# Spring-charging gear motor

## Who needs it and why
Switchgear builders need a compact electric gear motor that winds a circuit breaker's closing spring, on whichever 220 V supply the site has.

## Performance
- 220 V AC or DC, 500 W
- 48 N m at 100 rpm, with short peaks to 96 N m
- One wind takes 10 to 12 s; rated for one minute
- Indoor cabinet, −5 to +40 °C
- Withstands 1,500 V between live parts and frame

## Fits the breaker
- Hangs under a plate on four M8 bolts, 76.5 × 94 mm apart. The shaft stands midway across the 94 mm, 28.5 mm from one pair and 48 mm from the other.
- 12 mm locating bushes stand 7 mm out of the plate, which has a 46 mm opening round the shaft.
- The plate ends 57 mm from the shaft's axis, beyond the farther pair.
- Sprocket unit, 2 kg: 18 mm bore, 6 × 6 × 25 key, 30 mm hub held by a circlip. The hub starts 23 mm above the mounting face. Chain pull is 1,200 N at mid-key.
- The cabinet's cable ends in 6.3 × 0.8 mm receptacles and an M4 earth ring.
- The breaker holds its own spring. Its ratchet runs free once the spring has latched, and its limit switch cuts the supply.

## Limits
- 85 mm at most below the mounting face, not counting the mounting bolts' heads (the space under that is clear for tools and screws during service); past the plate's edge, also 210 mm above it
- 230 mm long and 125 mm wide overall
- 7.5 kg at most

## Service
- Wear parts change with hand tools.
- A failed motor can be exchanged without opening the gear train.

## Business
- 3,000 a year
- A mid-priced product: cost matters, but a breaker that can't recharge costs its owner more.
- We machine, cut gears, wind and assemble. Regular suppliers cover castings, forgings, pressings, mouldings, sheet metal, springs, heat treatment, plating and standard parts.

**Design reasoning**

## What the breaker asks for

48 N m at 100 rpm is 503 W at the shaft. The hard cases are the 96 N m peak, the 1,200 N chain pull outside the box, a start on full voltage, and a full minute's running. The room is awkward: 85 mm below the plate, but 210 mm above it past its edge.

## Design decisions

**1. The motor stands beside the plate.** A motor in line under the shaft would need its own 214 mm of height where there are 85. Laid flat, its 90 mm tube still doesn't fit. So the gearbox lies under the plate and carries the motor upright past the edge. The shafts are 103.75 mm apart, which leaves 1.75 mm between plate and tube. The motor's end of the box is 26 mm lower than the mounting face, which saves height.

**2. A magnet motor behind a rectifier.** An induction motor won't run on DC. A series-wound motor runs on both supplies, but races when the ratchet runs free. Two ferrite arcs and a bridge rectifier give one motor for both supplies, with a bounded no-load speed. The bridge is rated 1,000 V against a 311 V mains peak. It is screwed to the aluminium brush bell, which cools it.

**3. Three parallel gear stages, 47.4 to 1.** A worm at about 60% efficiency would need some 840 W from the motor; three stages at an estimated 92% need 547 W. Two stages would need 6.9 to 1 each. With a 12-tooth, module 1.5 last pinion, that makes a wheel 124 mm across, too wide once it has walls.

| Stage | Teeth | Module | Face |
|---|---|---|---|
| 1, helical | 11 : 43 | 0.9 | 12 mm |
| 2, spur | 13 : 45 | 1.25 | 13 mm |
| 3, spur | 12 : 42 | 1.5 | 20 mm |

Stages 1 and 3 lie above stage 2, so the wheels overlap in plan. Pinions are shifted +0.35, as 12 spur teeth need about 0.3 to escape undercutting. At 96 N m the last mesh carries 96/0.0315 = 3,050 N, or 102 N/mm² of face times module. That presses the flanks with about 1,570 MPa; case-hardened 16MnCr5 bears some 1,500 endlessly, and more in short peaks.

**4. The output shaft carries the chain.** It is 42CrMo4. Where the outer keyway crosses the grinding undercut, a 14.3 mm round remains; counting only that, 96 N m gives 167 MPa of shear and the pull 65 MPa of bending, together under half the yield of tempered 42CrMo4. The tooth force acts between the bearings and the pull 48 mm beyond the upper one. In the worst direction for each, the upper 6005 sees 4.3 kN and the lower 6001 2.1 kN, against static ratings of about 6.5 and 2.4 kN. If the pull doubles with the torque, they see 6.5 and 3.1 kN, and the lower one must be larger; the buyer has yet to say.

**5. Small bearings for the inner shafts.** Drawn needle cups, HK0808 and HK1010, run directly on hardened journals and fit the narrow centres. Thrust washers take the end loads, with 0.15 mm of play at each.

**6. The motor comes off with the box shut.** Six screws close the gearbox. Four more pass up through it into the motor's flange, and a 36 mm pilot centres the motor. The helical pinion turns into mesh as it enters.

**7. Armature and field.** The motor must give 503/0.92 = 547 W, or 1.1 N m at 4,740 rpm. The core is 60.8 mm across and 80 mm long, in a 62 mm magnet bore, so the gap is 0.6 mm. The winding has 8 ohm, which limits starting current. A start on AC at 20 °C sets an estimated 350 kA/m against the magnet tips, which bear 380 at −10 °C. There is no fan: the duty is short, and a closed motor keeps brush dust in.

**8. Brushes change from outside.** Each of the two slides in a brass guide under a slotted screw cap. The spring gives 1.9 N on a new brush and 1.5 N on a worn one.

**9. Two leads, both locked.** They run from snap-on brush terminals through a strain relief bush to the two outer rectifier blades. A clip holds the long one clear of the commutator. The cabinet's cable pushes onto the two middle blades. The earth screw lies sunk in the bell's crown.

## Making

- **Gear case, cover and both bells:** die-cast A380. At 3,000 a year the dies replace much milling and allow 3 mm gearbox walls. Each gearbox casting has its joint and shaft seats cut in one set-up, which holds the gear centres. The brush bell needs two slides for its holder bores.
- **Gears, pinion shafts and armature shaft:** 16MnCr5, turned, hobbed, case-hardened and ground.
- **Output shaft:** turned, milled, ground and blackened. Its spacer and the bore plug are turned from free-cutting steel.
- **Stator tube:** S235, sawn and bored.
- **Core:** 160 stamped sheets of 0.5 mm M400-50A.
- **Insulation:** die-cut card; wedges and sleeves sawn from phenolic laminate.
- **Brush gear:** bakelite holders moulded round turned brass guides, threaded bakelite caps, stamped contacts and terminals, coiled springs.
- **Rectifier cover:** moulded flame-retardant polycarbonate with stamped brass blades.
- **Flange screws:** cold headed. **Magnet clips:** bent spring strip.
- **Bought:** magnets, wire, commutator, brushes, bridge, bearings, seal, keys, clips and standard screws.

## Assembly

1. Press the core onto the armature shaft, insulate it, fit the commutator, wind, wedge and varnish. Skim the commutator, balance the armature and press on its rear bearing.
2. Bond the unmagnetised magnets into the tube and spring in their clips.
3. Clip the drive bearing into its bell and the armature into the bearing. Fit the brush holders, the leads with their terminals, the lead clip and the strain relief bush to the brush bell. Add tube, wave washer and brush bell, pull them together with two tie bolts, then magnetise.
4. Fit brushes and rectifier, and push the leads onto its outer blades.
5. With the gear case upside down, fit the output shaft, both clusters and the lower bearing. Grease, seal and close with six screws; fit seal and plug.
6. Set the motor on its pilot and tighten the four flange screws. Fit the output key and circlip.

For service, unscrew a cap to change a brush, or remove four screws, the supply cable and the earth ring to exchange the motor, for now with the unit off its plate.

## Check against the brief

| Target | Verdict |
|---|---|
| 220 V AC or DC, 500 W | Provided for; to be tested on both |
| 48 N m at 100 rpm | Not shown yet: what the magnets, tube and winding give has to be worked out, then tested |
| 96 N m peak | To be tested: the second wheel's key alone would see 4,570 N on 6 × 1.5 mm, about 510 MPa, so its press fit must carry most of the torque; whether its least interference can is to be worked out first |
| 10 to 12 s wind | To be tested on the breaker; on AC, 4.6² × 8 = 169 W warms 202 g of copper by about 26 K in 12 s |
| One minute | To be tested: the same sum gives 130 K if no heat leaves the copper. From +40 °C that makes 170 °C, and more as its resistance rises, so wire, varnish and card need a heat class to suit |
| −5 to +40 °C | Not met by estimate: with a tenth less resistance in the copper at −5 °C, and mains a tenth high, as switchgear must allow for, a start could set 350 × 1.1/0.9 = 428 kA/m against the magnets' 380. They need a grade that bears this with no less remanence or, if none is to be had, a limit on the starting current; either may cost more. A cold start on high mains and a full minute at +40 °C to be tested |
| 1,500 V | To be tested on every motor |
| Plate, shaft and cable interfaces | Met: holes 76.5 × 94 mm apart, mouths 12 mm wide and 8 deep, boss 44 mm, shaft 18 mm with 30 mm for the hub, blades 6.3 × 0.8 mm, earth screw M4 |
| Room below and above the mounting face | Met: 76 of 85 mm and 188 of 210 mm |
| Length and width | Met: 205 of 230 mm over the rectifier cover, 113 of 125 mm over the columns |
| 7.5 kg | 6.6 kg estimated; to be weighed |
| Service | Met for brushes, and for the motor off the plate. In place it must rise 22.7 mm to free its pinion and has 210 − 188 = 22 mm, so the pinion must end 1 mm higher; gears and bearings are a workshop job |
| Mid-priced | Not costed; to be done before release |

**Known weak spots.** There is no clutch or shear pin. Scaling 1.1 N m at 3.2 A to the 27 A stall gives about 400 N m at the output, four times what the gears may carry. For the gears I accept this because the breaker's ratchet runs free and its switch cuts the supply; the output must never be blocked. A jam would still put 27² × 8 = 5.8 kW into the winding, about 75 K a second, and could set it alight, so the motor needs a fuse in the breaker, ahead of the rectifier, that passes a start but clears a stall in time; its rating is to be worked out, and tested on AC and DC. The model that follows counts on a fuse in the breaker but doesn't rate it, and has neither the better magnets nor a limited starting current; it mustn't be released until the fuse and the cold start are settled. In a −25 °C cabinet the magnets' tips could be past their limit even then.

design.py (build123d, millimetres) builds the pieces and their assembly, and ends with product, the parts list, where each made piece names the folder of its shop programs. Its other words: bodies: what moves as one, the first standing still; joins: how the copies of a body hold; joints: a tree, each at 0 in the pose drawn; couples: gears, screws, belts and cables; followers: pushed along until they touch; springs: their two ends; cables: drawn only; order: each copy with the way it comes from, and how far; show: about six seconds of the product at work; stands: false if it is held, hung or bolted down; mounted: what a wall, door or bench holds; part_of: the larger machine; yearly: how many are made in a year; spec: the ratings, loads, sizes and flows of such a product; drives: what moves each axis; tools: tool points with their payload. Part 1 of 3:

FILE: design.py
"""Spring-charging gear motor for switchgear: 220 V AC or DC, 500 W, 48 N m at 100 rpm for one minute."""
from collections import namedtuple
from functools import cache
from math import acos, asin, atan, cos, degrees, hypot, pi, radians, sin, sqrt, tan

from build123d import *


# ---------------------------------------------------------------- gear train, 47.4 to 1
Gear = namedtuple("Gear", "teeth module shift helix")
PRESSURE_ANGLE = 20
SHIFT = 0.35  # pinions plus, wheels minus
THINNING = 0.05  # off each gear's teeth, so 0.1 of backlash a mesh
HELIX = degrees(acos(0.9))  # normal module 0.9 is then 1 across
MOTOR_PINION, FIRST_WHEEL = Gear(11, 0.9, SHIFT, HELIX), Gear(43, 0.9, -SHIFT, -HELIX)
FIRST_PINION, SECOND_WHEEL = Gear(13, 1.25, SHIFT, 0), Gear(45, 1.25, -SHIFT, 0)
SECOND_PINION, OUTPUT_WHEEL = Gear(12, 1.5, SHIFT, 0), Gear(42, 1.5, -SHIFT, 0)


def pitch_d(gear):
    return gear.teeth * gear.module / cos(radians(gear.helix))


def tip_d(gear):
    return pitch_d(gear) + 2 * gear.module * (1 + gear.shift)


def twist(gear, length):
    """Degrees that a tooth winds on over this length."""
    return degrees(2 * length * tan(radians(gear.helix)) / pitch_d(gear))


SECOND_X = (pitch_d(OUTPUT_WHEEL) + pitch_d(SECOND_PINION)) / 2
FIRST_X = SECOND_X + (pitch_d(SECOND_WHEEL) + pitch_d(FIRST_PINION)) / 2
MOTOR_X = FIRST_X + (pitch_d(FIRST_WHEEL) + pitch_d(MOTOR_PINION)) / 2

# ---------------------------------------------------------------- standard parts
Ring = namedtuple("Ring", "bore d width")
UPPER_BEARING, LOWER_BEARING = Ring(25, 47, 12), Ring(12, 28, 8)  # 6005 and 6001
DRIVE_BEARING, REAR_BEARING = Ring(15, 32, 9), Ring(10, 30, 9)  # 6002 and 6200, both sealed and greased
INNER_RING_D = {UPPER_BEARING: 32, LOWER_BEARING: 17.1, DRIVE_BEARING: 20.4, REAR_BEARING: 16.4}
FIRST_CUP, SECOND_CUP = Ring(8, 12, 8), Ring(10, 14, 10)  # HK0808 and HK1010
FIRST_WASHER, SECOND_WASHER = Ring(8.1, 16, 1), Ring(10.1, 18, 1)  # hardened thrust washers
SEAL = Ring(25, 32, 4)  # slim lip seal
LOCK_WASHER = Ring(5.1, 8.8, 1.6)  # DIN 7980
WAVE_WASHER, WAVE_STRIP = Ring(22, 29.5, 1.5), 0.3
Clip = namedtuple("Clip", "groove_d groove_w t ear")
OUTPUT_CLIP = Clip(17, 1.3, 1.2, 2)  # DIN 471 for 18 mm
SHAFT_CLIP, BORE_CLIP = Clip(14.3, 1.1, 1, 1.7), Clip(33.7, 1.3, 1.2, 2.5)  # DIN 471 for 15 mm, DIN 472 for 32 mm
Key = namedtuple("Key", "width length shaft_depth hub_depth")  # DIN 6885 A
OUTPUT_KEY = Key(6, 25, 3.5, 2.8)
WHEEL_KEY, CLUSTER_KEY = Key(6, 18, 3.5, 2.8), Key(4, 10, 2.5, 1.8)
Screw = namedtuple("Screw", "d pitch length head_d head_h")
CASE_SCREW, STEP_SCREW = Screw(5, 0.8, 55, 8.5, 5), Screw(5, 0.8, 30, 8.5, 5)  # ISO 4762
TIE_BOLT, TIE_THREAD = Screw(5, 0.8, 160, 9.8, 4.6), 25
BRIDGE_SCREW, CLIP_SCREW = Screw(3, 0.5, 20, 5.6, 2.4), Screw(3, 0.5, 6, 5.6, 2.4)  # ISO 7045, set with threadlocker
EARTH_SCREW = Screw(4, 0.7, 8, 8, 3.1)  # ISO 7045
CONE_WASHER = Ring(4.3, 9, 1)  # DIN 6796, for the earth terminal
BRIDGE_SPACER, BRIDGE_WASHER = Ring(3.2, 6, 10), Ring(3.2, 7, 0.5)  # the washer is ISO 7089
SET_SCREW_D, SET_SCREW_PITCH, SET_SCREW_L = 4, 0.7, 8  # ISO 4026, set with threadlocker
DOWEL = Ring(6.3, 8, 10)  # hollow dowel
DOWEL_HOLE, DOWEL_DRILL = 5.3, 7.8
PIN_D, PIN_L = 2, 12  # ISO 8752
DOWEL_PLAY = 0.02  # tight in the case, a slip fit in the cover
M5_CLEAR = 5.5  # ISO 273
BEARING_GRIP, PRESS_GRIP = 0.01, 0.025  # interference at ball bearings' inner rings (k5), and at hubs, keys, cups and dowels
CORE_GRIP, COMMUTATOR_GRIP = 0.06, 0.03  # the core's seat is knurled, the commutator's ground true with the journals
LEAD_IN = 0.4
RELIEF_W, RELIEF_DEPTH = 1.3, 0.2  # undercut at a ground shoulder

# ---------------------------------------------------------------- gearbox, outside
JOINT_Z, STEP_Z, TOP_Z = 23, 50, 76
HALF_W = 43
END_X, END_R = MOTOR_X + HALF_W, 4
COLUMN_XS, COLUMN_Y, COLUMN_R, COLUMN_BLEND = (-28.5, 48), 47, 9.5, 6.5
COLUMNS = [(x, side * COLUMN_Y) for x in COLUMN_XS for side in (-1, 1)]
# The top face lies on the breaker's plate. Four ISO 4762 M8 bolts come up through the columns, their 15 mm washers (ISO 7092) on the
# cover's underside; the mouths in the top face take the plate's 12 mm locating bushes, and no head.
MOUTH_D = 12
MOUTH_DEPTH, BOLT_HOLE_D = 8, 9
BOSS_D, BOSS_H, BOSS_R = 44, 7, 1.2
CASE_EDGE_R, COVER_EDGE_R, SEAM = 1.2, 1.5, 0.4
CASE_DRAFT, COVER_DRAFT = 0.7, 1
SEAT_PAD_W, SEAT_PAD_H = 80, 0.3  # milled pad under the motor
PLUG_D, PLUG_DISH_D, PLUG_DISH, PLUG_HOLE_D = 15, 11, 0.8, 3.5
PLUG_H, PLUG_HOLE = 5, 2.5

# ---------------------------------------------------------------- gearbox, inside
STOCK = 0.5  # left on castings where they are machined
WALL, ROOM_R, INNER_R = 3, 2.5, 1.5
ROOM_DRAFT, RIB_DRAFT, PIN_DRAFT = 1.4, 3, 1.5
RIB_W, BOSS_WALL = 3.8, 4  # at the root
FLOOR_Z, LOW_ROOF_Z, HIGH_ROOF_Z = 3, 46.3, 72.5
FLANGE_SCREW_XY = 35
FLANGE_SCREWS = [(i * FLANGE_SCREW_XY, j * FLANGE_SCREW_XY) for i in (-1, 1) for j in (-1, 1)]
MOTOR_SCREWS = [(MOTOR_X + x, y) for x, y in FLANGE_SCREWS]
CASE_SCREWS = [(x, side * y) for x, y in ((-29.5, 34), (20, 36)) for side in (-1, 1)]
STEP_SCREWS = [(MOTOR_X, y) for _, y in CASE_SCREWS[2:]]  # keep the low end shut while the motor is off
JOINT_SCREWS = CASE_SCREWS + MOTOR_SCREWS + STEP_SCREWS
DOWELS = [CASE_SCREWS[0], MOTOR_SCREWS[-1]]  # round the two screws that are furthest apart
SCREW_SEAT_Z, SCREW_POCKET_D = 13, 9.6
CASE_THREAD_Z, CASE_TAP, CASE_DRILL = 58, 10.5, 13  # the lugs are cored up to the thread
STEP_THREAD_Z = CASE_THREAD_Z - CASE_SCREW.length + STEP_SCREW.length
CASE_THREADS = [(*xy, CASE_THREAD_Z) for xy in CASE_SCREWS] + [(*xy, STEP_THREAD_Z) for xy in STEP_SCREWS]
CASE_LUG_R, COVER_LUG_R = 6.2, 7.5
PILOT_D, PILOT_H = 36, 3  # motor spigot, H7/h6
FLOAT = 0.15  # end play at each thrust washer
CUP_SINK = 0.3  # the cups lie below the thrust faces, so that their lips take no load
LOW_THRUST_Z, FIRST_THRUST_Z, SECOND_THRUST_Z = 12.5, 41.5, 60
UPPER_BEARING_Z, UPPER_RELIEF_D, SEAL_LAND_D = 60.5, 40, 29
LOWER_BEARING_Z, LOWER_RELIEF_D, RELIEF_H = 4.3, 22, 1
SEAL_Z = TOP_Z + BOSS_H - SEAL.width - 0.5

# ---------------------------------------------------------------- shafts and wheels; steps are (diameter, level of the upper end)
FIRST_FACE, SECOND_FACE, OUTPUT_FACE = 12, 13, 20
HUB_D, HUB_H = 20, 0.5  # the second wheel's hub stands proud of its rim
CLUSTER_SEAT_D, WHEEL_SEAT_D = 12, 22
CLUSTER_Z = LOW_THRUST_Z + FLOAT + FIRST_WASHER.width
FIRST_TOP_Z, SECOND_TOP_Z = (z - FLOAT - FIRST_WASHER.width for z in (FIRST_THRUST_Z, SECOND_THRUST_Z))
FIRST_WHEEL_Z, OUTPUT_WHEEL_Z = FIRST_TOP_Z - FIRST_FACE, 36
SHAFT_D, SHOULDER_Z, TIP_Z = 18, 99, 134
TRACK_D = 24.9  # the seal's track, within h11 of 25; the upper bearing passes over it without touching
SEAL_LEAD, TIP_LEAD = (1.25, 2.3), (0.8, 0.8)  # width and length; the first is the lead-in of ISO 6194
KEY_Z, KEY_ANGLE = 102, 212
KEYWAY_Z = SHOULDER_Z - 0.8
KEYWAY_L = TIP_Z - KEYWAY_Z + OUTPUT_KEY.width
CLIP_Z = 129
CENTRE_D, CENTRE_DRILL_D, CENTRE_DEPTH = 4, 2, 4

# seats: the steps that are ground, and how far over size; leads: those with a larger chamfer at the upper end
Shaft = namedtuple("Shaft", "foot steps seats leads", defaults=[{}])
FIRST_SHAFT = Shaft(LOW_THRUST_Z - FIRST_CUP.width + 0.5, [
    (FIRST_CUP.bore, CLUSTER_Z), (tip_d(FIRST_PINION), FIRST_WHEEL_Z), (CLUSTER_SEAT_D, FIRST_TOP_Z - FLOAT),
    (FIRST_CUP.bore, STEP_Z - 0.5)], {0: 0, 2: PRESS_GRIP, 3: 0})
SECOND_SHAFT = Shaft(LOW_THRUST_Z - SECOND_CUP.width + 0.5, [
    (SECOND_CUP.bore, CLUSTER_Z + FLOAT), (CLUSTER_SEAT_D, CLUSTER_Z + HUB_H + SECOND_FACE), (15, OUTPUT_WHEEL_Z - 1),
    (tip_d(SECOND_PINION), OUTPUT_WHEEL_Z + OUTPUT_FACE + 1), (15, SECOND_TOP_Z),
    (SECOND_CUP.bore, SECOND_THRUST_Z + SECOND_CUP.width - 0.5)], {0: 0, 1: PRESS_GRIP, 5: 0})
SPACER_Z = LOWER_BEARING_Z + 2 * FLOAT + LOWER_BEARING.width
OUTPUT_SHAFT = Shaft(SPACER_Z - LOWER_BEARING.width, [  # below the boss
    (LOWER_BEARING.bore, SPACER_Z + 2), (15, OUTPUT_WHEEL_Z + 0.3), (WHEEL_SEAT_D, OUTPUT_WHEEL_Z + OUTPUT_FACE),
    (30, UPPER_BEARING_Z), (UPPER_BEARING.bore, UPPER_BEARING_Z + UPPER_BEARING.width), (TRACK_D, SHOULDER_Z), (SHAFT_D, TIP_Z)],
    {0: BEARING_GRIP, 2: PRESS_GRIP, 4: BEARING_GRIP, 5: 0, 6: 0}, {5: SEAL_LEAD, 6: TIP_LEAD})
SPACER_BORE, SPACER_FOOT_D, SPACER_D, SPACER_HEAD_D, SPACER_HEAD_H = 15.1, 17, 19, 27, 3

# ---------------------------------------------------------------- motor, outside; each bell is measured from its lower face
FLANGE_W, FLANGE_H, FLANGE_R, FLANGE_EDGE_R = 83, 14, 3, 1
DRIVE_BELL_D, DRIVE_BELL_H = 88.8, 40
DRIVE_ROOT_D, DRIVE_BLEND_H = 90, 4  # the turned skin blends into the cast root
NOTCH_W, NOTCH_H, NOTCH_RIB_W = 11.5, 8, 1.6
TUBE_D, TUBE_L = 90, 103
TUBE_Z = STEP_Z + DRIVE_BELL_H
BELL_Z = TUBE_Z + TUBE_L
BELL_H, BELL_D, CROWN_D, CROWN_R, BELL_STEP = 71, 88.4, 84.6, 3.5, (22, 29)
PIN_R, PIN_NOTCH_W, PIN_NOTCH_H = 43, 2.1, 7.5
FLANGE_SCREW, SCREW_KEY, SCREW_SOCKET = Screw(5, 0.8, 55, 8.5, 5), 4, 2.8  # head and shank
SCREW_TIP_D, SCREW_TIP_L, SCREW_CONE = 2.6, 8.5, 0.8
BRUSH_H, COLLAR_W, COLLAR_H, COLLAR_R, COLLAR_EDGE_R = 41, 26.5, 32, 48.5, 2
CAP_D, CAP_H, CAP_SLOT, CAP_SLOT_ANGLE = 17, 4, (10, 2.4, 1.5), -25  # round, as it is screwed in
CAP_MOUTH = (18.4, 21)
GROMMET_H, GROMMET_ANGLE, GROMMET_D, GROMMET_T = 43.5, -40, 21, 4.5
GROMMET_MOUTH = (10.5, 6, 2.5)
GROMMET_HOLE_D, GROMMET_LIP_D = 14, 15.2
LEAD_D = 3.2

# ---------------------------------------------------------------- motor, inside
TUBE_BORE = 82
TUBE_RECESS_D, REGISTER_PLAY, REGISTER_H = 84, 0.05, 3  # the recess lets the drive bell's spigot be 2 thick
REGISTER_D, DRIVE_REGISTER_D = TUBE_BORE - REGISTER_PLAY, TUBE_RECESS_D - REGISTER_PLAY
TIE_R = 36
TIES = [(0, -TIE_R), (0, TIE_R)]
DRIVE_ROOM_D, DRIVE_FLOOR, DRIVE_SEAT_H, SHAFT_HOLE_D = 80, 4, 6, 26
BELL_ROOM_D, BELL_ROOF, REAR_BEARING_H, WAVE_GAP, REAR_RELIEF_D = 78, 3.5, 56, 1.3, 22
TIE_LUG_D, TIE_LUG_H, TIE_TAP, TIE_DRILL = 11, 13, 12, 14
HOLDER_D, HOLDER_DRAFT, HOLDER_END_R, SADDLE_W, SADDLE_R = 22, 0.55, 22, 29, 28
SET_SCREW_R, SET_POCKET_D, SET_POCKET_H, SIDE_POCKET_X, SIDE_POCKET_H = 34, 6, 60, 8.3, 53
EARTH_R, EARTH_ANGLE, EARTH_TAP, EARTH_DRILL = 27.5, 33, 8.5, 10.5
EARTH_POCKET_W, EARTH_H = 11, BELL_H - 5  # sinks the screw and the breaker's ring terminal below the crown
EARTH_XY = (EARTH_R * cos(radians(EARTH_ANGLE)), EARTH_R * sin(radians(EARTH_ANGLE)))
LEAD_CLIP_H, LEAD_CLIP_ANGLE, CLIP_TAP, CLIP_DRILL = 44.5, 50, 5.6, 7  # under the earth screw's boss
LEAD_CLIP_REACH, LEAD_CLIP_W, LEAD_CLIP_T = 5.5, 6, 0.6
CORE_D, SHEET, SHEETS, CORE_BORE, CORE_NOTCH_D = 60.8, 0.5, 160, 16, 2
CORE_L = SHEETS * SHEET
CORE_Z = TUBE_Z + (TUBE_L - CORE_L) / 2
SLOTS, TOOTH_W, SLOT_FOOT_R, SLOT_TOP_R, SLOT_MOUTH = 16, 3.2, 19, 28.8, 2.2
INSULATOR_T, LINER_T, LINER_OVERHANG = 1, 0.3, 2.5
WEDGE_T, WEDGE_LAP = 0.8, 3.5  # the wedge's legs lie inside the liner's, so that the way from wire to steel is this long
LINER_L = CORE_L + 2 * LINER_OVERHANG
END_TURN_H, END_TURN_R = 15, 25
PUTTY_W, PUTTY_H, PUTTY_T = 12, 5, 3
SHAFT_COLLAR_D = 19  # on the armature shaft, between the drive bearing and the core
LOWER_SLEEVE, UPPER_SLEEVE = Ring(SHAFT_COLLAR_D + 0.2, 21, 20), Ring(15.2, SHAFT_COLLAR_D, 37)  # keep the end turns off the shaft
COMMUTATOR_D, COMMUTATOR_BORE, COMMUTATOR_L, BARS, UNDERCUT = 30, 13, 24, 32, 0.6
COMMUTATOR_HUB_D, HOOK_D, HOOK_H = 24, 34, 4.5
SKIM = 0.4  # bought on the commutator's diameter, and turned off the wound armature
COMMUTATOR_Z = BELL_Z + BRUSH_H - 15
MAGNET_L, MAGNET_BORE, MAGNET_ARC, MAGNET_LEAD, GLUE_LINE = 90, 62, 126, 1, 0.05  # 0.6 of air gap
BOW_T, BOW_W, BOW_FOOT, BOW_CORNER_R, BOW_FREE = 0.5, 20, 5, 2.25, 10  # the magnets' clips
DRIVE_BEARING_Z = STEP_Z + DRIVE_SEAT_H
SHAFT_CLIP_Z = DRIVE_BEARING_Z - SHAFT_CLIP.groove_w
PINION_Z, PINION_FACE = FIRST_WHEEL_Z - 1, FIRST_FACE + 2
ARMATURE_SHAFT = Shaft(PINION_Z, [
    (tip_d(MOTOR_PINION), PINION_Z + PINION_FACE), (9.2, SHAFT_CLIP_Z - 2),
    (DRIVE_BEARING.bore, DRIVE_BEARING_Z + DRIVE_BEARING.width), (SHAFT_COLLAR_D, CORE_Z),
    (CORE_BORE + CORE_GRIP, CORE_Z + CORE_L), (15, COMMUTATOR_Z), (COMMUTATOR_BORE, BELL_Z + REAR_BEARING_H),
    (REAR_BEARING.bore, BELL_Z + REAR_BEARING_H + REAR_BEARING.width)], {2: BEARING_GRIP, 6: COMMUTATOR_GRIP, 7: BEARING_GRIP})

# Brush gear, measured outward from the motor's axis
BRUSH_T, BRUSH_W, BRUSH_L, BRUSH_PLAY, BRUSH_NECK = 6.3, 10, 12.5, 0.1, (4.6, 1.5)
GUIDE_D, GUIDE_END_R, GUIDE_SHOULDER_R = 16, 17, 36.5
GUIDE_FLAT, GUIDE_FLAT_R = 6.6, 31  # clocks the guide in the mould, and takes the cap's torque
GUIDE_MOUTH_R = COLLAR_R - CAP_H - 0.5
GUIDE_GROOVES, GROOVE_W, GROOVE_DEPTH = (27, 32), 2, 0.7  # the moulding keys into these
CAP_THREAD_D, CAP_PITCH, CAP_NOSE_D, CAP_NOSE_L, CAP_RELIEF, CAP_HOLLOW = 14, 1, 12.4, 2.5, 1.6, (7, 5)
GUIDE_TAP_R = GUIDE_SHOULDER_R + 1.5 * CAP_PITCH
CONTACT_D, CONTACT_W, CONTACT_T, BRAID_D = 12.6, 6.8, 0.5, 1.2
EAR_W, EAR_LEG, EAR_TIP, EAR_ANGLE, EAR_R = 5.8, 4.3, 1.2, 93, 0.5  # the contact's ears run in the brush's slot
EAR_Y = (BRUSH_W - BRUSH_PLAY) / 2 - CONTACT_T - EAR_R
NECK_D, NECK_R, NECK_W = 14, 19.7, 0.9  # the groove in the guide's nose that the lead's terminal snaps into
TERMINAL_T, TERMINAL_RIM, TERMINAL_GRIP, TERMINAL_THROAT = 0.8, 1.5, 0.3, 13.3
TAIL_W, EYE_X, EYE_D, HORN_R = 4.4, 13, 1.6, 0.5
# 1.9 N on a new brush and 1.5 on a worn one, whose contact it lifts 3.5 out of the collar when the cap is off
SPRING_D, SPRING_WIRE, SPRING_COILS, SPRING_FREE = 5.6, 0.35, 9, 28
SPRING_R = COMMUTATOR_D / 2 + BRUSH_L
SPRING_L = GUIDE_SHOULDER_R - SPRING_R
CAP_L = COLLAR_R - GUIDE_SHOULDER_R - CONTACT_T

# Rectifier, measured from the screw hole in its seat on the brush bell
BRIDGE_R, BRIDGE_H, BRIDGE_RIB_R = 41.2, 41.5, 33
# The bridge has the GBJ outline: its leads are plus, AC, AC, minus
BRIDGE_T, BRIDGE_W, BRIDGE_L, BRIDGE_FOOT, BRIDGE_HOLE_D = 4.6, 30, 20, -11, 3.2
BRIDGE_LAND_T, BRIDGE_LAND_W, BRIDGE_MARK = 3.6, 8, 3
LEG_YS, LEG_X, LEG_W, LEG_T, LEG_SHOULDER = (-12.5, -2.5, 5, 12.5), 2.7, 1, 0.7, (2.2, 4)
LEG_DROP, LEG_BEND_R, LEG_TURN_R, LEG_LAP = 4.3, 1, 1.6, 2.5  # as the maker forms them
BLADE_W, BLADE_T, BLADE_L, BLADE_HOLE_D = 6.3, 0.8, 8, 1.6  # DIN 46244
BLADE_HEAD, BLADE_NOTCH, BLADE_WING = 4, 2.5, 2.8
BLADE_YS = [y + (LEG_W + BLADE_T) / 2 for y in LEG_YS]
BLADE_TIPS = [(11.3, BLADE_YS[0], -18), *[(14, y, -25) for y in BLADE_YS[1:]]]  # plus stands alone, in front of the skirt
RECEPTACLE_W, RECEPTACLE_T, RECEPTACLE_L, SLEEVE_D, SLEEVE_L = 7.5, 2.4, 8, 4.8, 7.5
SHROUD_WALL = 0.5
BLOCK_W, BLOCK_TOP, BLOCK_FOOT, BLOCK_TOP_X, BLOCK_FOOT_X = 36, 12.5, -18.5, 19.3, 22.3
SKIRT_Y, SKIRT_FOOT, SKIRT_X, SKIRT_CORNER = -7.8, -26.5, 21, 4
BRIDGE_SEAT = (BLOCK_FOOT - 1, BLOCK_TOP + 0.25)
BLOCK_WALL, BLOCK_BACK, BLOCK_GAP, BLOCK_WELL_D, BLOCK_BOSS_X = 1.8, -2, 0.3, 7.6, 10.5
LEDGE_T, BARRIER_T, SLIT_W = 2.2, 1.4, 1
WASHER_X = BRIDGE_LAND_T + BRIDGE_SPACER.width

ON_FLOOR = (Align.CENTER, Align.CENTER, Align.MIN)
HANGING = (Align.CENTER, Align.CENTER, Align.MAX)


# ================================================================ features that several pieces share
def slope(angle, length):
    return tan(radians(angle)) * length


def turned(profile, radii=()):
    """A body of revolution about Z from (diameter, z) corners; radii: {corner's number: fillet}."""
    corners = [(d / 2, z) for d, z in profile]
    with BuildPart() as body:
        with BuildSketch(Plane.XZ) as section:
            with BuildLine():
                Polyline(corners, close=True)
            make_face()
            for k in radii:
                fillet(section.vertices().sort_by_distance(corners[k])[0], radii[k])
        revolve(axis=Axis.Z)
    return body.part


def taper(d, start, end, angle):
    """A drafted pin or boss, d across at the level start, that narrows toward end."""
    return turned([(0, start), (d, start), (d - 2 * slope(angle, abs(end - start)), end), (0, end)])


def bore(d, mouth, floor, lead=LEAD_IN):
    """What a bore with a chamfered mouth takes out."""
    way = 1 if floor > mouth else -1
    out = mouth - way * 2 * STOCK
    return turned([(0, out), (d + 2 * lead, out), (d + 2 * lead, mouth), (d, mouth + way * lead), (d, floor), (0, floor)])


def tapped(screw, mouth, thread, depth):
    """A blind tapped hole with the point of its drill; thread and depth are signed lengths from the mouth."""
    core, way = screw.d - screw.pitch, 1 if depth > 0 else -1
    return turned([(0, mouth - way), (screw.d, mouth - way), (screw.d, mouth + thread), (core, mouth + thread),
                   (core, mouth + depth), (0, mouth + depth + way * 0.3 * core)])


def dowel_hole(d, way):
    """A reamed seat in the mouth of a screw's hole at the joint, with its chamfer."""
    depths = [(0, -1), (d + 0.6, -1), (d + 0.6, 0), (d, 0.3), (d, DOWEL_HOLE), (DOWEL_DRILL, DOWEL_HOLE), (DOWEL_DRILL, DOWEL_HOLE + 0.6),
              (0, DOWEL_HOLE + 0.6)]
    return turned([(across, JOINT_Z + way * depth) for across, depth in depths])


def ring(size, outer=0.0, inner=0.0):
    with BuildPart() as body:
        Cylinder(size.d / 2, size.width, align=ON_FLOOR)
        Cylinder(size.bore / 2, size.width, align=ON_FLOOR, mode=Mode.SUBTRACT)
        for end, length in ((-1, outer), (0, inner)):
            if length:
                chamfer(body.edges().filter_by(GeomType.CIRCLE).group_by(SortBy.RADIUS)[end], length)
    return body.part


def tooth_gaps(gear, start, face):
    """What the hob takes out of a blank from the level start upward; a tooth stands on +X there."""
    across = atan(tan(radians(PRESSURE_ANGLE)) / cos(radians(gear.helix)))
    pitch, run_out = pitch_d(gear) / 2, 0.3
    base, root, tip = pitch * cos(across), pitch - gear.module * (1.25 - gear.shift), tip_d(gear) / 2 + 0.1
    foot = max(base + 0.01, root + 0.4 * gear.module)
    half = (pi / 2 + 2 * gear.shift * tan(radians(PRESSURE_ANGLE))) / gear.teeth - THINNING / (2 * pitch) + tan(across) - across

    def flank(r, side):
        roll = acos(base / r)
        return Vector(r, 0).rotate(Axis.Z, side * degrees(half - tan(roll) + roll))

    radii, step = [foot + (tip - foot) * (k / 5) ** 1.5 for k in range(6)], 360 / gear.teeth
    gap = step / 2 - degrees(atan(flank(foot, 1).Y / flank(foot, 1).X))
    floor = [Vector(root + rise * gear.module, 0).rotate(Axis.Z, step / 2 + share * gap) for rise, share in ((0.1, -0.74), (0, 0), (0.1, 0.74))]
    with BuildLine() as tooth:
        Spline([flank(r, -1) for r in radii])
        Line(flank(tip, -1), flank(tip, 1))
        Spline([flank(r, 1) for r in radii[::-1]])
        Spline(flank(foot, 1), *floor, flank(foot, -1).rotate(Axis.Z, step))
    teeth = Wire([edge.rotate(Axis.Z, k * step) for k in range(gear.teeth) for edge in tooth.edges()])
    gaps = Pos(Z=start - run_out) * Rot(Z=-twist(gear, run_out)) * Face(Wire.make_circle(tip + 1), [teeth])
    length = face + 2 * run_out
    if gear.helix:
        return Solid.extrude_linear_with_rotation(gaps, (0, 0, start - run_out), (0, 0, length), twist(gear, length))
    return Solid.extrude(gaps, (0, 0, length))


def shaft_steps(shaft):
    """(diameter, lower end, upper end) of each step, measured from the shaft's foot."""
    ends = [0, *(z - shaft.foot for _, z in shaft.steps)]
    return [(d + shaft.seats.get(k, 0), ends[k], ends[k + 1]) for k, (d, _) in enumerate(shaft.steps)]


def shaft_reliefs(shaft):
    """(diameter, lower end) of the undercut at each ground seat's shoulder."""
    steps, grooves = shaft_steps(shaft), []
    for k in shaft.seats:
        (d, low, high), under = steps[k], shaft.steps[k][0] - 2 * RELIEF_DEPTH
        grooves.append((under, low if k and steps[k - 1][0] > d else high - RELIEF_W))
    return grooves


def shaft_profile(shaft, stock=0.0):
    """The corners of each step, its outer edges chamfered; stock is left on the seats, and their chamfers run out into it."""
    steps, corners = shaft_steps(shaft), []
    for k, (d, low, high) in enumerate(steps):
        below, above = steps[k - 1][0] if k else 0, steps[k + 1][0] if k + 1 < len(steps) else 0
        (width, length), extra = shaft.leads.get(k, (LEAD_IN, LEAD_IN)), stock if k in shaft.seats else 0
        foot = [(d - 2 * LEAD_IN, low), (d + extra, low + LEAD_IN + extra / 2)] if below < d - 2 * LEAD_IN else [(d + extra, low)]
        head = [(d + extra, high - length * (1 + extra / 2 / width)), (d - 2 * width, high)] if above < d - 2 * width else [(d + extra, high)]
        corners.append(foot + head)
    return corners


def shaft_blank(shaft):
    """A turned shaft with its undercuts and a centre hole in each end."""
    outline = [corner for step in shaft_profile(shaft) for corner in step]
    length, cone = outline[-1][1], (CENTRE_D - CENTRE_DRILL_D) / 2 / tan(radians(30))
    centre = [(CENTRE_D, 0), (CENTRE_DRILL_D, cone), (CENTRE_DRILL_D, CENTRE_DEPTH), (0, CENTRE_DEPTH + 0.3 * CENTRE_DRILL_D)]
    with BuildPart() as body:
        add(turned([*centre[::-1], *outline, *[(d, length - z) for d, z in centre]]))
        for d, z in shaft_reliefs(shaft):
            with Locations((0, 0, z)):
                add(ring(Ring(d, d + 1, RELIEF_W)), mode=Mode.SUBTRACT)
    return body.part


def keyseat(key, d, start, length):
    """What the cutter takes out of a shaft of diameter d on its +X side."""
    with BuildPart() as seat:
        with BuildSketch(Plane.YZ.offset(d / 2 - key.shaft_depth)):
            with Locations((0, start + length / 2)):
                SlotOverall(length, key.width - PRESS_GRIP, rotation=90)
        extrude(amount=d / 2)
    return seat.part


def wheel_profile(gear, bore_d, face, hub=0.0):
    tip, mouth, top = tip_d(gear), bore_d + 2 * LEAD_IN, hub + face
    foot = [(mouth, 0), (HUB_D, 0), (HUB_D + 2 * hub, hub)] if hub else [(mouth, 0)]
    return [*foot, (tip - 2 * LEAD_IN, hub), (tip, hub + LEAD_IN), (tip, top - LEAD_IN), (tip - 2 * LEAD_IN, top),
            (mouth, top), (bore_d, top - LEAD_IN), (bore_d, LEAD_IN)]


def wheel(gear, bore_d, face, key, hub=0.0):
    with BuildPart() as body:
        add(turned(wheel_profile(gear, bore_d, face, hub)))
        add(tooth_gaps(gear, hub, face), mode=Mode.SUBTRACT)
        Box(bore_d / 2 + key.hub_depth, key.width, hub + face, align=(Align.MIN, Align.CENTER, Align.MIN), mode=Mode.SUBTRACT)
    return body.part


# ================================================================ gearbox castings; origin on the output axis, under the cover
def column_side(x, way, radius=COLUMN_R):
    """Where the blend on one side of a rear column leaves the column, and where it meets the wall."""
    rise = HALF_W + COLUMN_BLEND - COLUMN_Y
    run = way * sqrt((radius + COLUMN_BLEND) ** 2 - rise ** 2)
    share = radius / (radius + COLUMN_BLEND)
    return (x + run * share, COLUMN_Y + rise * share), (x + run, HALF_W)


def plan_path(whole=True):
    """The rear half of the outline at the joint, from left to right, as (x, y, radius): plus bulges out, minus is hollow, 0 straight."""
    left, right = COLUMN_XS
    (a, b), (d, c), (e, f) = column_side(left, 1), column_side(right, -1), column_side(right, 1)
    path = [(left - COLUMN_R, COLUMN_Y, 0), (*a, COLUMN_R), (*b, -COLUMN_BLEND), (*c, 0), (*d, -COLUMN_BLEND)]
    if whole:
        return path + [(*e, COLUMN_R), (*f, -COLUMN_BLEND), (END_X - END_R, HALF_W, 0), (END_X, HALF_W - END_R, END_R)]
    return path + [(right + COLUMN_R, COLUMN_Y, COLUMN_R)]


def plan(path):
    """The face inside a half outline and its mirror image."""
    with BuildSketch() as outline:
        with BuildLine():
            for side in (1, -1):
                for (x0, y0, _), (x1, y1, r) in zip(path, path[1:]):
                    if r:
                        RadiusArc((x0, side * y0), (x1, side * y1), side * r)
                    else:
                        Line((x0, side * y0), (x1, side * y1))
            for x, y, _ in (path[0], path[-1]):
                Line((x, y), (x, -y))
        make_face()
    return outline.sketch


def drafted(outline, start, end, angle, edge_r=0.0):
    """An outline at the level start, drawn out to end with draft, its far edge rounded."""
    way = 1 if end > start else -1
    with BuildPart() as body:
        extrude(Pos(Z=start) * outline, amount=abs(end - start), dir=(0, 0, way))
        draft(body.faces().filter_by(Plane.XY, reverse=True), Plane((0, 0, start), z_dir=(0, 0, way)), angle)
        if edge_r:
            fillet(body.faces().filter_by(Plane.XY).group_by(Axis.Z)[-1 if way > 0 else 0].edges(), edge_r)
    return body.part


def room_plan(r):
    """The gear room at the joint, with the screws' lugs, of radius r, standing into it."""
    left, right = COLUMN_XS[0] - COLUMN_R + WALL, END_X - WALL
    with BuildSketch() as room:
        with Locations(((left + right) / 2, 0)):
            Rectangle(right - left, 2 * (HALF_W - WALL))
        for x, y in JOINT_SCREWS:
            way = 1 if y > 0 else -1
            with Locations((x, y)):
                Circle(r, mode=Mode.SUBTRACT)
            with Locations((x, y + way * r)):
                Rectangle(2 * r, 2 * r, mode=Mode.SUBTRACT)
            if min(x - left, right - x) < 2 * r:
                with Locations((x + (r if x > 0 else -r), y + way * r)):
                    Rectangle(2 * r, 4 * r, mode=Mode.SUBTRACT)
        on_wall = [v for v in room.vertices() if min(HALF_W - WALL - abs(v.Y), v.X - left, right - v.X) < 0.01]
        fillet(on_wall, ROOM_R)
    return room.sketch


def ribbed(bosses, ribs, root, tip):
    """A floor or roof at the level root with bosses (x, diameter) and ribs (from, to, width) that rise to the level tip."""
    way = 1 if tip > root else -1
    with BuildSketch() as web:
        for x, d in bosses:
            with Locations((x, 0)):
                Circle(d / 2)
        for a, b, width in ribs:
            run = Vector(b) - Vector(a)
            with Locations((Vector(a) + Vector(b)) / 2):
                SlotCenterToCenter(run.length, width, rotation=Vector(1, 0).get_signed_angle(run, Vector(0, 0, 1)))
        ends = [(Vector(p), width / 2) for a, b, width in ribs for p in (a, b)]
        fillet([v for v in web.vertices() if all((Vector(v) - p).length > r + 0.1 for p, r in ends)], INNER_R)
    with BuildPart() as floor:
        with Locations((MOTOR_X / 2, 0, root - way * WALL / 2)):
            Box(3 * END_X, 4 * HALF_W, WALL)
        add(drafted(web.sketch, root, tip, RIB_DRAFT))
        face = floor.faces().filter_by_position(Axis.Z, root - 0.01, root + 0.01).sort_by(SortBy.AREA)[-1]
        fillet([edge for wire in face.inner_wires() for edge in wire.edges()], INNER_R - 0.3)
    return floor.part


def cross_rib(x):
    return (x, -HALF_W - 8), (x, HALF_W + 8), RIB_W


CASE_PARTING, COVER_PARTING = JOINT_Z - STOCK, JOINT_Z + STOCK
THRUST_PADS = [(FIRST_X, FIRST_CUP, FIRST_WASHER.d + 1, FIRST_THRUST_Z), (SECOND_X, SECOND_CUP, SECOND_WASHER.d + 1, SECOND_THRUST_Z)]
STEP_WALL_X = COLUMN_XS[1] + COLUMN_R - WALL - 0.5


@cache
def case_skin():
    right, sunk = COLUMN_XS[1], COLUMN_R - 0.08
    leave, meet = column_side(right, 1, sunk)
    step_path = [(right, leave[1], 0), (*leave, 0), (*meet, -COLUMN_BLEND), *plan_path()[-2:]]
    with BuildPart() as step:
        add(drafted(plan(step_path), CASE_PARTING, STEP_Z - SEAT_PAD_H, CASE_DRAFT))
        rim = step.edges().group_by(Axis.Z)[-1].filter_by(lambda e: e.center().X > leave[0] - 0.2)
        fillet(rim, CASE_EDGE_R)
    with BuildPart() as skin:
        add(drafted(plan(plan_path(whole=False)), CASE_PARTING, TOP_Z, CASE_DRAFT, CASE_EDGE_R))
        add(taper(BOSS_D + 0.2, TOP_Z, TOP_Z + BOSS_H, 2))
        fillet(skin.edges().filter_by(GeomType.CIRCLE).filter_by(lambda e: abs(e.radius - BOSS_D / 2) < 1), BOSS_R)
        add(step.part)
        with BuildSketch(Plane.XY.offset(STEP_Z - SEAT_PAD_H)):
            with Locations((MOTOR_X, 0)):
                RectangleRounded(SEAT_PAD_W, SEAT_PAD_W, FLANGE_R)
        extrude(amount=SEAT_PAD_H + STOCK, taper=10)
    return skin.part


@cache
def case_room():
    """What the die's core forms inside the case."""
    with BuildPart() as low_roof:
        add(ribbed([(FIRST_X, FIRST_CUP.d + 2 * BOSS_WALL), (MOTOR_X, PILOT_D + 2 * BOSS_WALL)],
                   [((SECOND_X, 0), (END_X + 8, 0), RIB_W), cross_rib(MOTOR_X)], LOW_ROOF_Z, FIRST_THRUST_Z + STOCK))
        with Locations((MOTOR_X / 2, 0, LOW_ROOF_Z + 1)):
            Box(3 * END_X, 4 * HALF_W, TOP_Z - LOW_ROOF_Z, align=ON_FLOOR)
        split(bisect_by=Plane((STEP_WALL_X, 0, LOW_ROOF_Z), z_dir=(1, 0, slope(ROOM_DRAFT, 1))))
    high_roof = ribbed([(0, UPPER_BEARING.d + 2 * BOSS_WALL), (SECOND_X, SECOND_CUP.d + 2 * BOSS_WALL)],
                       [((-HALF_W - 4, 0), (0, 0), RIB_W), ((0, 0), (FIRST_X, 0), SECOND_CUP.d), cross_rib(0), cross_rib(SECOND_X)],
                       HIGH_ROOF_Z, UPPER_BEARING_Z)
    with BuildPart() as room:
        add(drafted(room_plan(CASE_LUG_R), CASE_PARTING, HIGH_ROOF_Z + 0.05, ROOM_DRAFT, 1))
        add([low_roof.part, high_roof], mode=Mode.SUBTRACT)
        for x, _, d, z in THRUST_PADS:
            with Locations((x, 0)):
                add(taper(d + 0.4, z + 1, z - STOCK, 8), mode=Mode.SUBTRACT)
    return room.part


def case_pins():
    """The cored holes: those that the core forms from the joint, and those that the cavity forms from above."""
    seat_z = UPPER_BEARING_Z + UPPER_BEARING.width
    below = [taper(UPPER_BEARING.d - 0.5, UPPER_BEARING_Z - 1, seat_z - STOCK, PIN_DRAFT),
             taper(UPPER_RELIEF_D, seat_z - 1, seat_z + RELIEF_H, 5),
             taper(SEAL_LAND_D, seat_z, SEAL_Z + STOCK, 3),
             Pos(MOTOR_X, 0) * taper(PILOT_D - 0.6, FIRST_THRUST_Z - 1, STEP_Z + STOCK, 2),
             Pos(FIRST_X, 0) * taper(FIRST_CUP.d - 0.6, FIRST_THRUST_Z - 1, STEP_Z + STOCK, 2),
             Pos(SECOND_X, 0) * taper(SECOND_CUP.d - 0.6, SECOND_THRUST_Z - 1, TOP_Z, PIN_DRAFT)]
    below += [Pos(xy) * taper(M5_CLEAR + 1.5, CASE_PARTING, STEP_Z + STOCK, PIN_DRAFT) for xy in MOTOR_SCREWS]
    below += [Pos(x, y) * taper(M5_CLEAR + 2, CASE_PARTING, z, PIN_DRAFT) for x, y, z in CASE_THREADS]
    below += [Pos(x, y) * taper(4, z, z + 12, 2.5) for x, y, z in CASE_THREADS]
    below += [Pos(SECOND_X + x, 0) * taper(d, SECOND_THRUST_Z - 1, HIGH_ROOF_Z - 2, 2.5) for x, d in ((-12, 4.6), (11.2, 3.5))]
    above = [taper(SEAL.d - 0.6, TOP_Z + BOSS_H, SEAL_Z + STOCK, 4)]
    above += [Pos(xy) * taper(MOUTH_D - 0.5, TOP_Z, CASE_PARTING, 1.3) for xy in COLUMNS]
    return below, above


@cache
def case_casting():
    below, above = case_pins()
    with BuildPart() as casting:
        add(case_skin())
        for hollow in (case_room(), *below, *above):
            add(hollow, mode=Mode.SUBTRACT)
    return casting.part


def make_gear_case():
    with BuildPart() as case:
        add(case_casting())
        split(bisect_by=Plane.XY.offset(JOINT_Z))
        chamfer(case.faces().sort_by(Axis.Z)[0].outer_wire().edges(), SEAM)
        with Locations((MOTOR_X, 0, STEP_Z)):
            Box(SEAT_PAD_W + 1, SEAT_PAD_W + 1, 2 * STOCK, align=ON_FLOOR, mode=Mode.SUBTRACT)
        # Seats of the output bearing (H7: its outer ring slides in), the seal, the needle cups, the plug and the motor
        add(bore(UPPER_BEARING.d, UPPER_BEARING_Z, UPPER_BEARING_Z + UPPER_BEARING.width), mode=Mode.SUBTRACT)
        add(bore(SEAL.d, TOP_Z + BOSS_H, SEAL_Z), mode=Mode.SUBTRACT)
        for x, cup, d, z in THRUST_PADS:
            with Locations((x, 0, z)):
                Cylinder(d / 2 + 1, 2 * STOCK, align=HANGING, mode=Mode.SUBTRACT)
                add(bore(cup.d - PRESS_GRIP, 0, TOP_Z - SECOND_THRUST_Z), mode=Mode.SUBTRACT)
        with Locations((SECOND_X, 0)):
            add(bore(PLUG_D, TOP_Z, TOP_Z - PLUG_H), mode=Mode.SUBTRACT)
        with Locations((MOTOR_X, 0)):
            add(bore(PILOT_D, STEP_Z, FIRST_THRUST_Z), mode=Mode.SUBTRACT)
        # Mounting holes, case screws and dowels
        with Locations(*COLUMNS):
            add(bore(MOUTH_D, TOP_Z, TOP_Z - MOUTH_DEPTH, 0.3), mode=Mode.SUBTRACT)
        with Locations(*CASE_THREADS):
            add(tapped(CASE_SCREW, 0, CASE_TAP, CASE_DRILL), mode=Mode.SUBTRACT)
        with Locations(*DOWELS):
            add(dowel_hole(DOWEL.d - PRESS_GRIP, 1), mode=Mode.SUBTRACT)
    return case.part


@cache
def cover_skin():
    return drafted(plan(plan_path()), COVER_PARTING, 0, COVER_DRAFT, COVER_EDGE_R)


@cache
def cover_room():
    """What the die's core forms inside the cover."""
    bosses = [(0, LOWER_BEARING.d + 2 * BOSS_WALL), *[(x, cup.d + 2 * BOSS_WALL) for x, cup, _, _ in THRUST_PADS]]
    ribs = [((-HALF_W - 4, 0), (END_X + 8, 0), RIB_W), *map(cross_rib, (0, SECOND_X, MOTOR_X))]
    floor = ribbed(bosses, ribs, FLOOR_Z, LOW_THRUST_Z - STOCK)
    with BuildPart() as room:
        add(drafted(room_plan(COVER_LUG_R), COVER_PARTING, FLOOR_Z - 0.05, 2.1, 1.2))
        add(floor, mode=Mode.SUBTRACT)
        for x, _, d, _ in THRUST_PADS:
            with Locations((x, 0)):
                add(taper(d + 0.4, LOW_THRUST_Z - 1, LOW_THRUST_Z + STOCK, 8), mode=Mode.SUBTRACT)
    return room.part


def cover_pins():
    """The cored holes: those that the core forms from the joint, and those that the cavity forms from below."""
    above = [taper(LOWER_BEARING.d - 0.6, LOW_THRUST_Z, LOWER_BEARING_Z + STOCK, 2),
             taper(LOWER_RELIEF_D, LOWER_BEARING_Z + 1, LOWER_BEARING_Z - RELIEF_H, 5)]
    above += [Pos(x, 0) * taper(cup.d - 0.6, LOW_THRUST_Z + 1, LOW_THRUST_Z - cup.width + STOCK, 2) for x, cup, _, _ in THRUST_PADS]
    above += [Pos(xy) * taper(M5_CLEAR + 0.9, COVER_PARTING, SCREW_SEAT_Z, 2.5) for xy in JOINT_SCREWS]
    above += [Pos(xy) * taper(BOLT_HOLE_D + 1.4, COVER_PARTING, 0, 1.7) for xy in COLUMNS]
    below = [Pos(xy) * taper(SCREW_POCKET_D + 0.9, 0, SCREW_SEAT_Z, 2) for xy in JOINT_SCREWS]
    return above, below


@cache
def cover_casting():
    above, below = cover_pins()
    with BuildPart() as casting:
        add(cover_skin())
        for hollow in (cover_room(), *above, *below):
            add(hollow, mode=Mode.SUBTRACT)
    return casting.part


def make_gear_cover():
    with BuildPart() as cover:
        add(cover_casting())
        split(bisect_by=Plane.XY.offset(JOINT_Z), keep=Keep.BOTTOM)
        chamfer(cover.faces().sort_by(Axis.Z)[-1].outer_wire().edges(), SEAM)
        add(bore(LOWER_BEARING.d, LOW_THRUST_Z - STOCK, LOWER_BEARING_Z), mode=Mode.SUBTRACT)
        for x, cup, d, _ in THRUST_PADS:
            with Locations((x, 0, LOW_THRUST_Z)):
                Cylinder(d / 2 + 1, 2 * STOCK, align=ON_FLOOR, mode=Mode.SUBTRACT)
                add(bore(cup.d - PRESS_GRIP, 0, -cup.width - CUP_SINK), mode=Mode.SUBTRACT)
        with Locations(*DOWELS):
            add(dowel_hole(DOWEL.d + DOWEL_PLAY, -1), mode=Mode.SUBTRACT)
    return cover.part


def make_bore_plug():
    d = PLUG_D + 2 * PRESS_GRIP
    floor = PLUG_H - PLUG_DISH
    return turned([(0, 0), (d - 2 * LEAD_IN, 0), (d, LEAD_IN), (d, PLUG_H - LEAD_IN), (d - 2 * LEAD_IN, PLUG_H), (PLUG_DISH_D, PLUG_H),
                   (PLUG_DISH_D, floor), (PLUG_HOLE_D, floor), (PLUG_HOLE_D, floor - PLUG_HOLE), (0, floor - PLUG_HOLE)])


# ================================================================ gears and shafts; origin on the axis at the lower end
FIRST_KEY_Z = FIRST_WHEEL_Z + (FIRST_FACE - CLUSTER_KEY.length) / 2
SECOND_KEY_Z = CLUSTER_Z + (HUB_H + SECOND_FACE - CLUSTER_KEY.length) / 2
WHEEL_KEY_Z = OUTPUT_WHEEL_Z + (OUTPUT_FACE - WHEEL_KEY.length) / 2


def pinion_shaft(shaft, gear, step, key_z=None):
    _, low, high = shaft_steps(shaft)[step]
    with BuildPart() as body:
        add(shaft_blank(shaft))
        add(tooth_gaps(gear, low, high - low), mode=Mode.SUBTRACT)
        if key_z:
            add(keyseat(CLUSTER_KEY, CLUSTER_SEAT_D, key_z - shaft.foot, CLUSTER_KEY.length), mode=Mode.SUBTRACT)
    return body.part


def make_first_pinion_shaft():
    return pinion_shaft(FIRST_SHAFT, FIRST_PINION, 1, FIRST_KEY_Z)


def make_second_pinion_shaft():
    return pinion_shaft(SECOND_SHAFT, SECOND_PINION, 3, SECOND_KEY_Z)


def make_armature_shaft():
    with BuildPart() as shaft:
        add(pinion_shaft(ARMATURE_SHAFT, MOTOR_PINION, 0))
        with Locations((0, 0, SHAFT_CLIP_Z - ARMATURE_SHAFT.foot)):
            add(ring(Ring(SHAFT_CLIP.groove_d, DRIVE_BEARING.bore + 1, SHAFT_CLIP.groove_w)), mode=Mode.SUBTRACT)
    return shaft.part


def make_first_wheel():
    return wheel(FIRST_WHEEL, CLUSTER_SEAT_D, FIRST_FACE, CLUSTER_KEY)


def make_second_wheel():
    return wheel(SECOND_WHEEL, CLUSTER_SEAT_D, SECOND_FACE, CLUSTER_KEY, HUB_H)


def make_output_wheel():
    return wheel(OUTPUT_WHEEL, WHEEL_SEAT_D, OUTPUT_FACE, WHEEL_KEY)


def make_output_shaft():
    foot = OUTPUT_SHAFT.foot
    with BuildPart() as shaft:
        add(shaft_blank(OUTPUT_SHAFT))
        with Locations((0, 0, CLIP_Z - foot)):
            add(ring(Ring(OUTPUT_CLIP.groove_d, SHAFT_D + 1, OUTPUT_CLIP.groove_w)), mode=Mode.SUBTRACT)
        add(keyseat(WHEEL_KEY, WHEEL_SEAT_D, WHEEL_KEY_Z - foot, WHEEL_KEY.length), mode=Mode.SUBTRACT)
        # The outer keyway starts in the shoulder and runs out at the tip
        add(keyseat(OUTPUT_KEY, SHAFT_D, KEYWAY_Z - foot, KEYWAY_L), mode=Mode.SUBTRACT)
    return shaft.part

def spacer_profile():
    length = OUTPUT_WHEEL_Z - SPACER_Z
    neck = length - SPACER_HEAD_H
    return [(SPACER_FOOT_D, 0), (SPACER_D, 2), (SPACER_D, neck - 2), (SPACER_HEAD_D, neck),
            (SPACER_HEAD_D, length - LEAD_IN), (SPACER_HEAD_D - 2 * LEAD_IN, length)]


def make_output_spacer():
    length = OUTPUT_WHEEL_Z - SPACER_Z
    return turned([(SPACER_BORE, 0), *spacer_profile(), (SPACER_BORE + 2 * LEAD_IN, length), (SPACER_BORE, length - LEAD_IN)])


# ================================================================ motor frame
DRIVE_PARTING = FLANGE_H - FLANGE_EDGE_R
DRIVE_TOP = DRIVE_BELL_H + REGISTER_H
BORE_CLIP_H = DRIVE_SEAT_H - BORE_CLIP.groove_w
DRIVE_SHOULDER_H = DRIVE_SEAT_H + DRIVE_BEARING.width
DRIVE_HUB_H = DRIVE_SHOULDER_H + 4


@cache
def drive_bell_casting():
    waist = DRIVE_ROOT_D - 2 * slope(CASE_DRAFT, DRIVE_BELL_H + STOCK - DRIVE_PARTING)
    floor_d, hub_d = DRIVE_ROOM_D - 2 * slope(ROOM_DRAFT + 0.3, DRIVE_TOP - FLANGE_H), DRIVE_BEARING.d + 2 * BOSS_WALL
    with BuildSketch() as square:
        RectangleRounded(FLANGE_W, FLANGE_W, FLANGE_R)
    with BuildSketch() as pockets:
        Rectangle(FLANGE_W - 2 * WALL - 1, FLANGE_W - 2 * WALL - 1)
        Circle(hub_d / 2, mode=Mode.SUBTRACT)
        Rectangle(RIB_W - 1, FLANGE_W, mode=Mode.SUBTRACT)
        Rectangle(FLANGE_W, RIB_W - 1, mode=Mode.SUBTRACT)
        with Locations(*[(x * 1.1, y * 1.1) for x, y in FLANGE_SCREWS]):
            Circle(CASE_LUG_R + 5, mode=Mode.SUBTRACT)
        with Locations(*[(x, y * 1.05) for x, y in TIES]):
            Circle(NOTCH_W / 2 + WALL + 1.5, mode=Mode.SUBTRACT)
        fillet(pockets.vertices(), 2)
    with BuildSketch() as notches:
        with Locations(*[(x, y * 1.25) for x, y in TIES]):
            SlotCenterToCenter(TIE_R / 2, NOTCH_W + 0.5, rotation=90)
    with BuildPart() as bell:
        add(drafted(square.sketch, DRIVE_PARTING, -STOCK, 1.3))
        add(drafted(square.sketch, DRIVE_PARTING, FLANGE_H, 30))
        add(turned([(0, DRIVE_PARTING - 1), (DRIVE_ROOT_D - 4, DRIVE_PARTING - 1), (DRIVE_ROOT_D - 1, DRIVE_PARTING - 0.6),
                    (DRIVE_ROOT_D, DRIVE_PARTING), (waist, DRIVE_BELL_H + STOCK), (DRIVE_REGISTER_D + 1.2, DRIVE_BELL_H + STOCK),
                    (DRIVE_REGISTER_D + 0.8, DRIVE_TOP), (0, DRIVE_TOP)]))
        add(taper(PILOT_D + 1.2, -STOCK, -PILOT_H, 4))
        with PolarLocations(FLANGE_W / 2 - 0.3, 2, 90):
            add(taper(NOTCH_RIB_W, DRIVE_PARTING, NOTCH_H - 1, RIB_DRAFT))
        # The room for the winding round the bearing's hub; the seat opens toward the gears, inside the pilot
        add(turned([(0, DRIVE_SHOULDER_H - STOCK), (SHAFT_HOLE_D, DRIVE_SHOULDER_H - STOCK), (SHAFT_HOLE_D + 0.8, DRIVE_HUB_H),
                    (hub_d - 1, DRIVE_HUB_H), (hub_d, FLANGE_H), (floor_d, FLANGE_H), (DRIVE_ROOM_D, DRIVE_TOP), (0, DRIVE_TOP)],
                   {4: 1, 5: INNER_R}), mode=Mode.SUBTRACT)
        add(taper(DRIVE_BEARING.d - 0.5, -PILOT_H, DRIVE_SHOULDER_H - STOCK, 1.8), mode=Mode.SUBTRACT)
        for pocket in pockets.faces():
            add(drafted(pocket, -STOCK, FLANGE_H - DRIVE_FLOOR, RIB_DRAFT, 1.2), mode=Mode.SUBTRACT)
        for notch in notches.faces():
            add(drafted(notch, -STOCK, NOTCH_H, RIB_DRAFT, 0.8), mode=Mode.SUBTRACT)
        with Locations(*FLANGE_SCREWS):
            add(taper(3.8, -STOCK, FLANGE_H - DRIVE_FLOOR, 2.5), mode=Mode.SUBTRACT)
    return bell.part


def register(d, shoulder, way, outside):
    """What the lathe takes off a bell's rim, to leave the spigot, d across, that enters the tube."""
    end = shoulder + way * REGISTER_H
    return turned([(outside + 2, shoulder - way * (1 + SEAM)), (outside - 2 * SEAM, shoulder), (d, shoulder), (d, end - way * LEAD_IN),
                   (d - 2 * LEAD_IN, end), (d - 2 * LEAD_IN, end + way), (outside + 2, end + way)])


DRIVE_BLEND = [(DRIVE_BELL_D, FLANGE_H + DRIVE_BLEND_H), (DRIVE_ROOT_D + 0.2, FLANGE_H + 0.3)]


def make_drive_bell():
    pilot = PILOT_D - 0.02
    with BuildPart() as bell:
        add(drive_bell_casting())
        add(register(DRIVE_REGISTER_D, DRIVE_BELL_H, 1, DRIVE_BELL_D), mode=Mode.SUBTRACT)
        add(turned([(DRIVE_ROOT_D + 0.2, DRIVE_BELL_H), (DRIVE_BELL_D, DRIVE_BELL_H), *DRIVE_BLEND]), mode=Mode.SUBTRACT)
        add(bore(DRIVE_BEARING.d, -PILOT_H, DRIVE_SHOULDER_H), mode=Mode.SUBTRACT)
        with Locations((0, 0, BORE_CLIP_H)):
            Cylinder(BORE_CLIP.groove_d / 2, BORE_CLIP.groove_w, align=ON_FLOOR, mode=Mode.SUBTRACT)
        add(turned([(2 * FLANGE_W, 0), (pilot, 0), (pilot, LEAD_IN - PILOT_H), (pilot - 2 * LEAD_IN - 2, -PILOT_H - 1),
                    (2 * FLANGE_W, -PILOT_H - 1)]), mode=Mode.SUBTRACT)
        with Locations(*FLANGE_SCREWS):
            Cylinder(FLANGE_SCREW.d / 2, FLANGE_H + 1, align=ON_FLOOR, mode=Mode.SUBTRACT)
        with Locations(*TIES):
            Cylinder(M5_CLEAR / 2, FLANGE_H + 3, align=ON_FLOOR, mode=Mode.SUBTRACT)
    return bell.part


def make_stator_tube():
    with BuildPart() as tube:
        add(ring(Ring(TUBE_BORE, TUBE_D, TUBE_L), SEAM, LEAD_IN))
        add(bore(TUBE_RECESS_D, 0, REGISTER_H + STOCK), mode=Mode.SUBTRACT)
        with Locations((-PIN_R, 0, TUBE_L)):
            add(turned([(0, 0), (PIN_D, 0), (PIN_D, -PIN_L / 2), (0, -PIN_L / 2 - 0.3 * PIN_D)]), mode=Mode.SUBTRACT)
    return tube.part


BELL_PARTING = -STOCK
BELL_ROOF_H = BELL_H - BELL_ROOF
REAR_SEAT_H = REAR_BEARING_H + REAR_BEARING.width + WAVE_GAP
REAR_HUB_H = REAR_BEARING_H - 1


@cache
def bell_skin(gap=0.0):
    (low, high), foot, crown = BELL_STEP, BELL_D + 2 * gap, CROWN_D + 2 * gap
    return turned([(0, BELL_PARTING), (foot, BELL_PARTING), (foot - 2 * slope(CASE_DRAFT, low), low), (crown, high),
                   (crown - 2 * slope(CASE_DRAFT, BELL_H - high), BELL_H), (0, BELL_H)], {2: 10, 3: 8, 4: CROWN_R})


def holder_saddle():
    """The boss inside the bell that carries the rear brush holder, with the tie bolt's lug under it."""
    flare = slope(2, BELL_H - BRUSH_H)
    with BuildPart() as saddle:
        with BuildSketch(Plane.XZ.offset(-SADDLE_R + 2)) as section:
            Polygon((-SADDLE_W / 2 + 0.4, BRUSH_H - SADDLE_W / 2), (SADDLE_W / 2 - 0.4, BRUSH_H - SADDLE_W / 2),
                    (SADDLE_W / 2 + flare, BELL_H), (-SADDLE_W / 2 - flare, BELL_H), align=None)
            fillet(section.vertices().group_by(Axis.Y)[0], SADDLE_W / 2 - 2)
        extrude(amount=-BELL_D / 2 + SADDLE_R - 2)
        split(bisect_by=Plane((0, SADDLE_R, BELL_ROOF_H), z_dir=(0, 1, slope(ROOM_DRAFT, 1))))
        with BuildSketch() as lug:
            with Locations((0, TIE_R + TIE_LUG_D / 2)):
                SlotCenterToCenter(TIE_LUG_D, TIE_LUG_D + 1.6, rotation=90)
        add(drafted(lug.sketch, BRUSH_H - HOLDER_D / 2, TIE_LUG_H, 1.7))
    return saddle.part
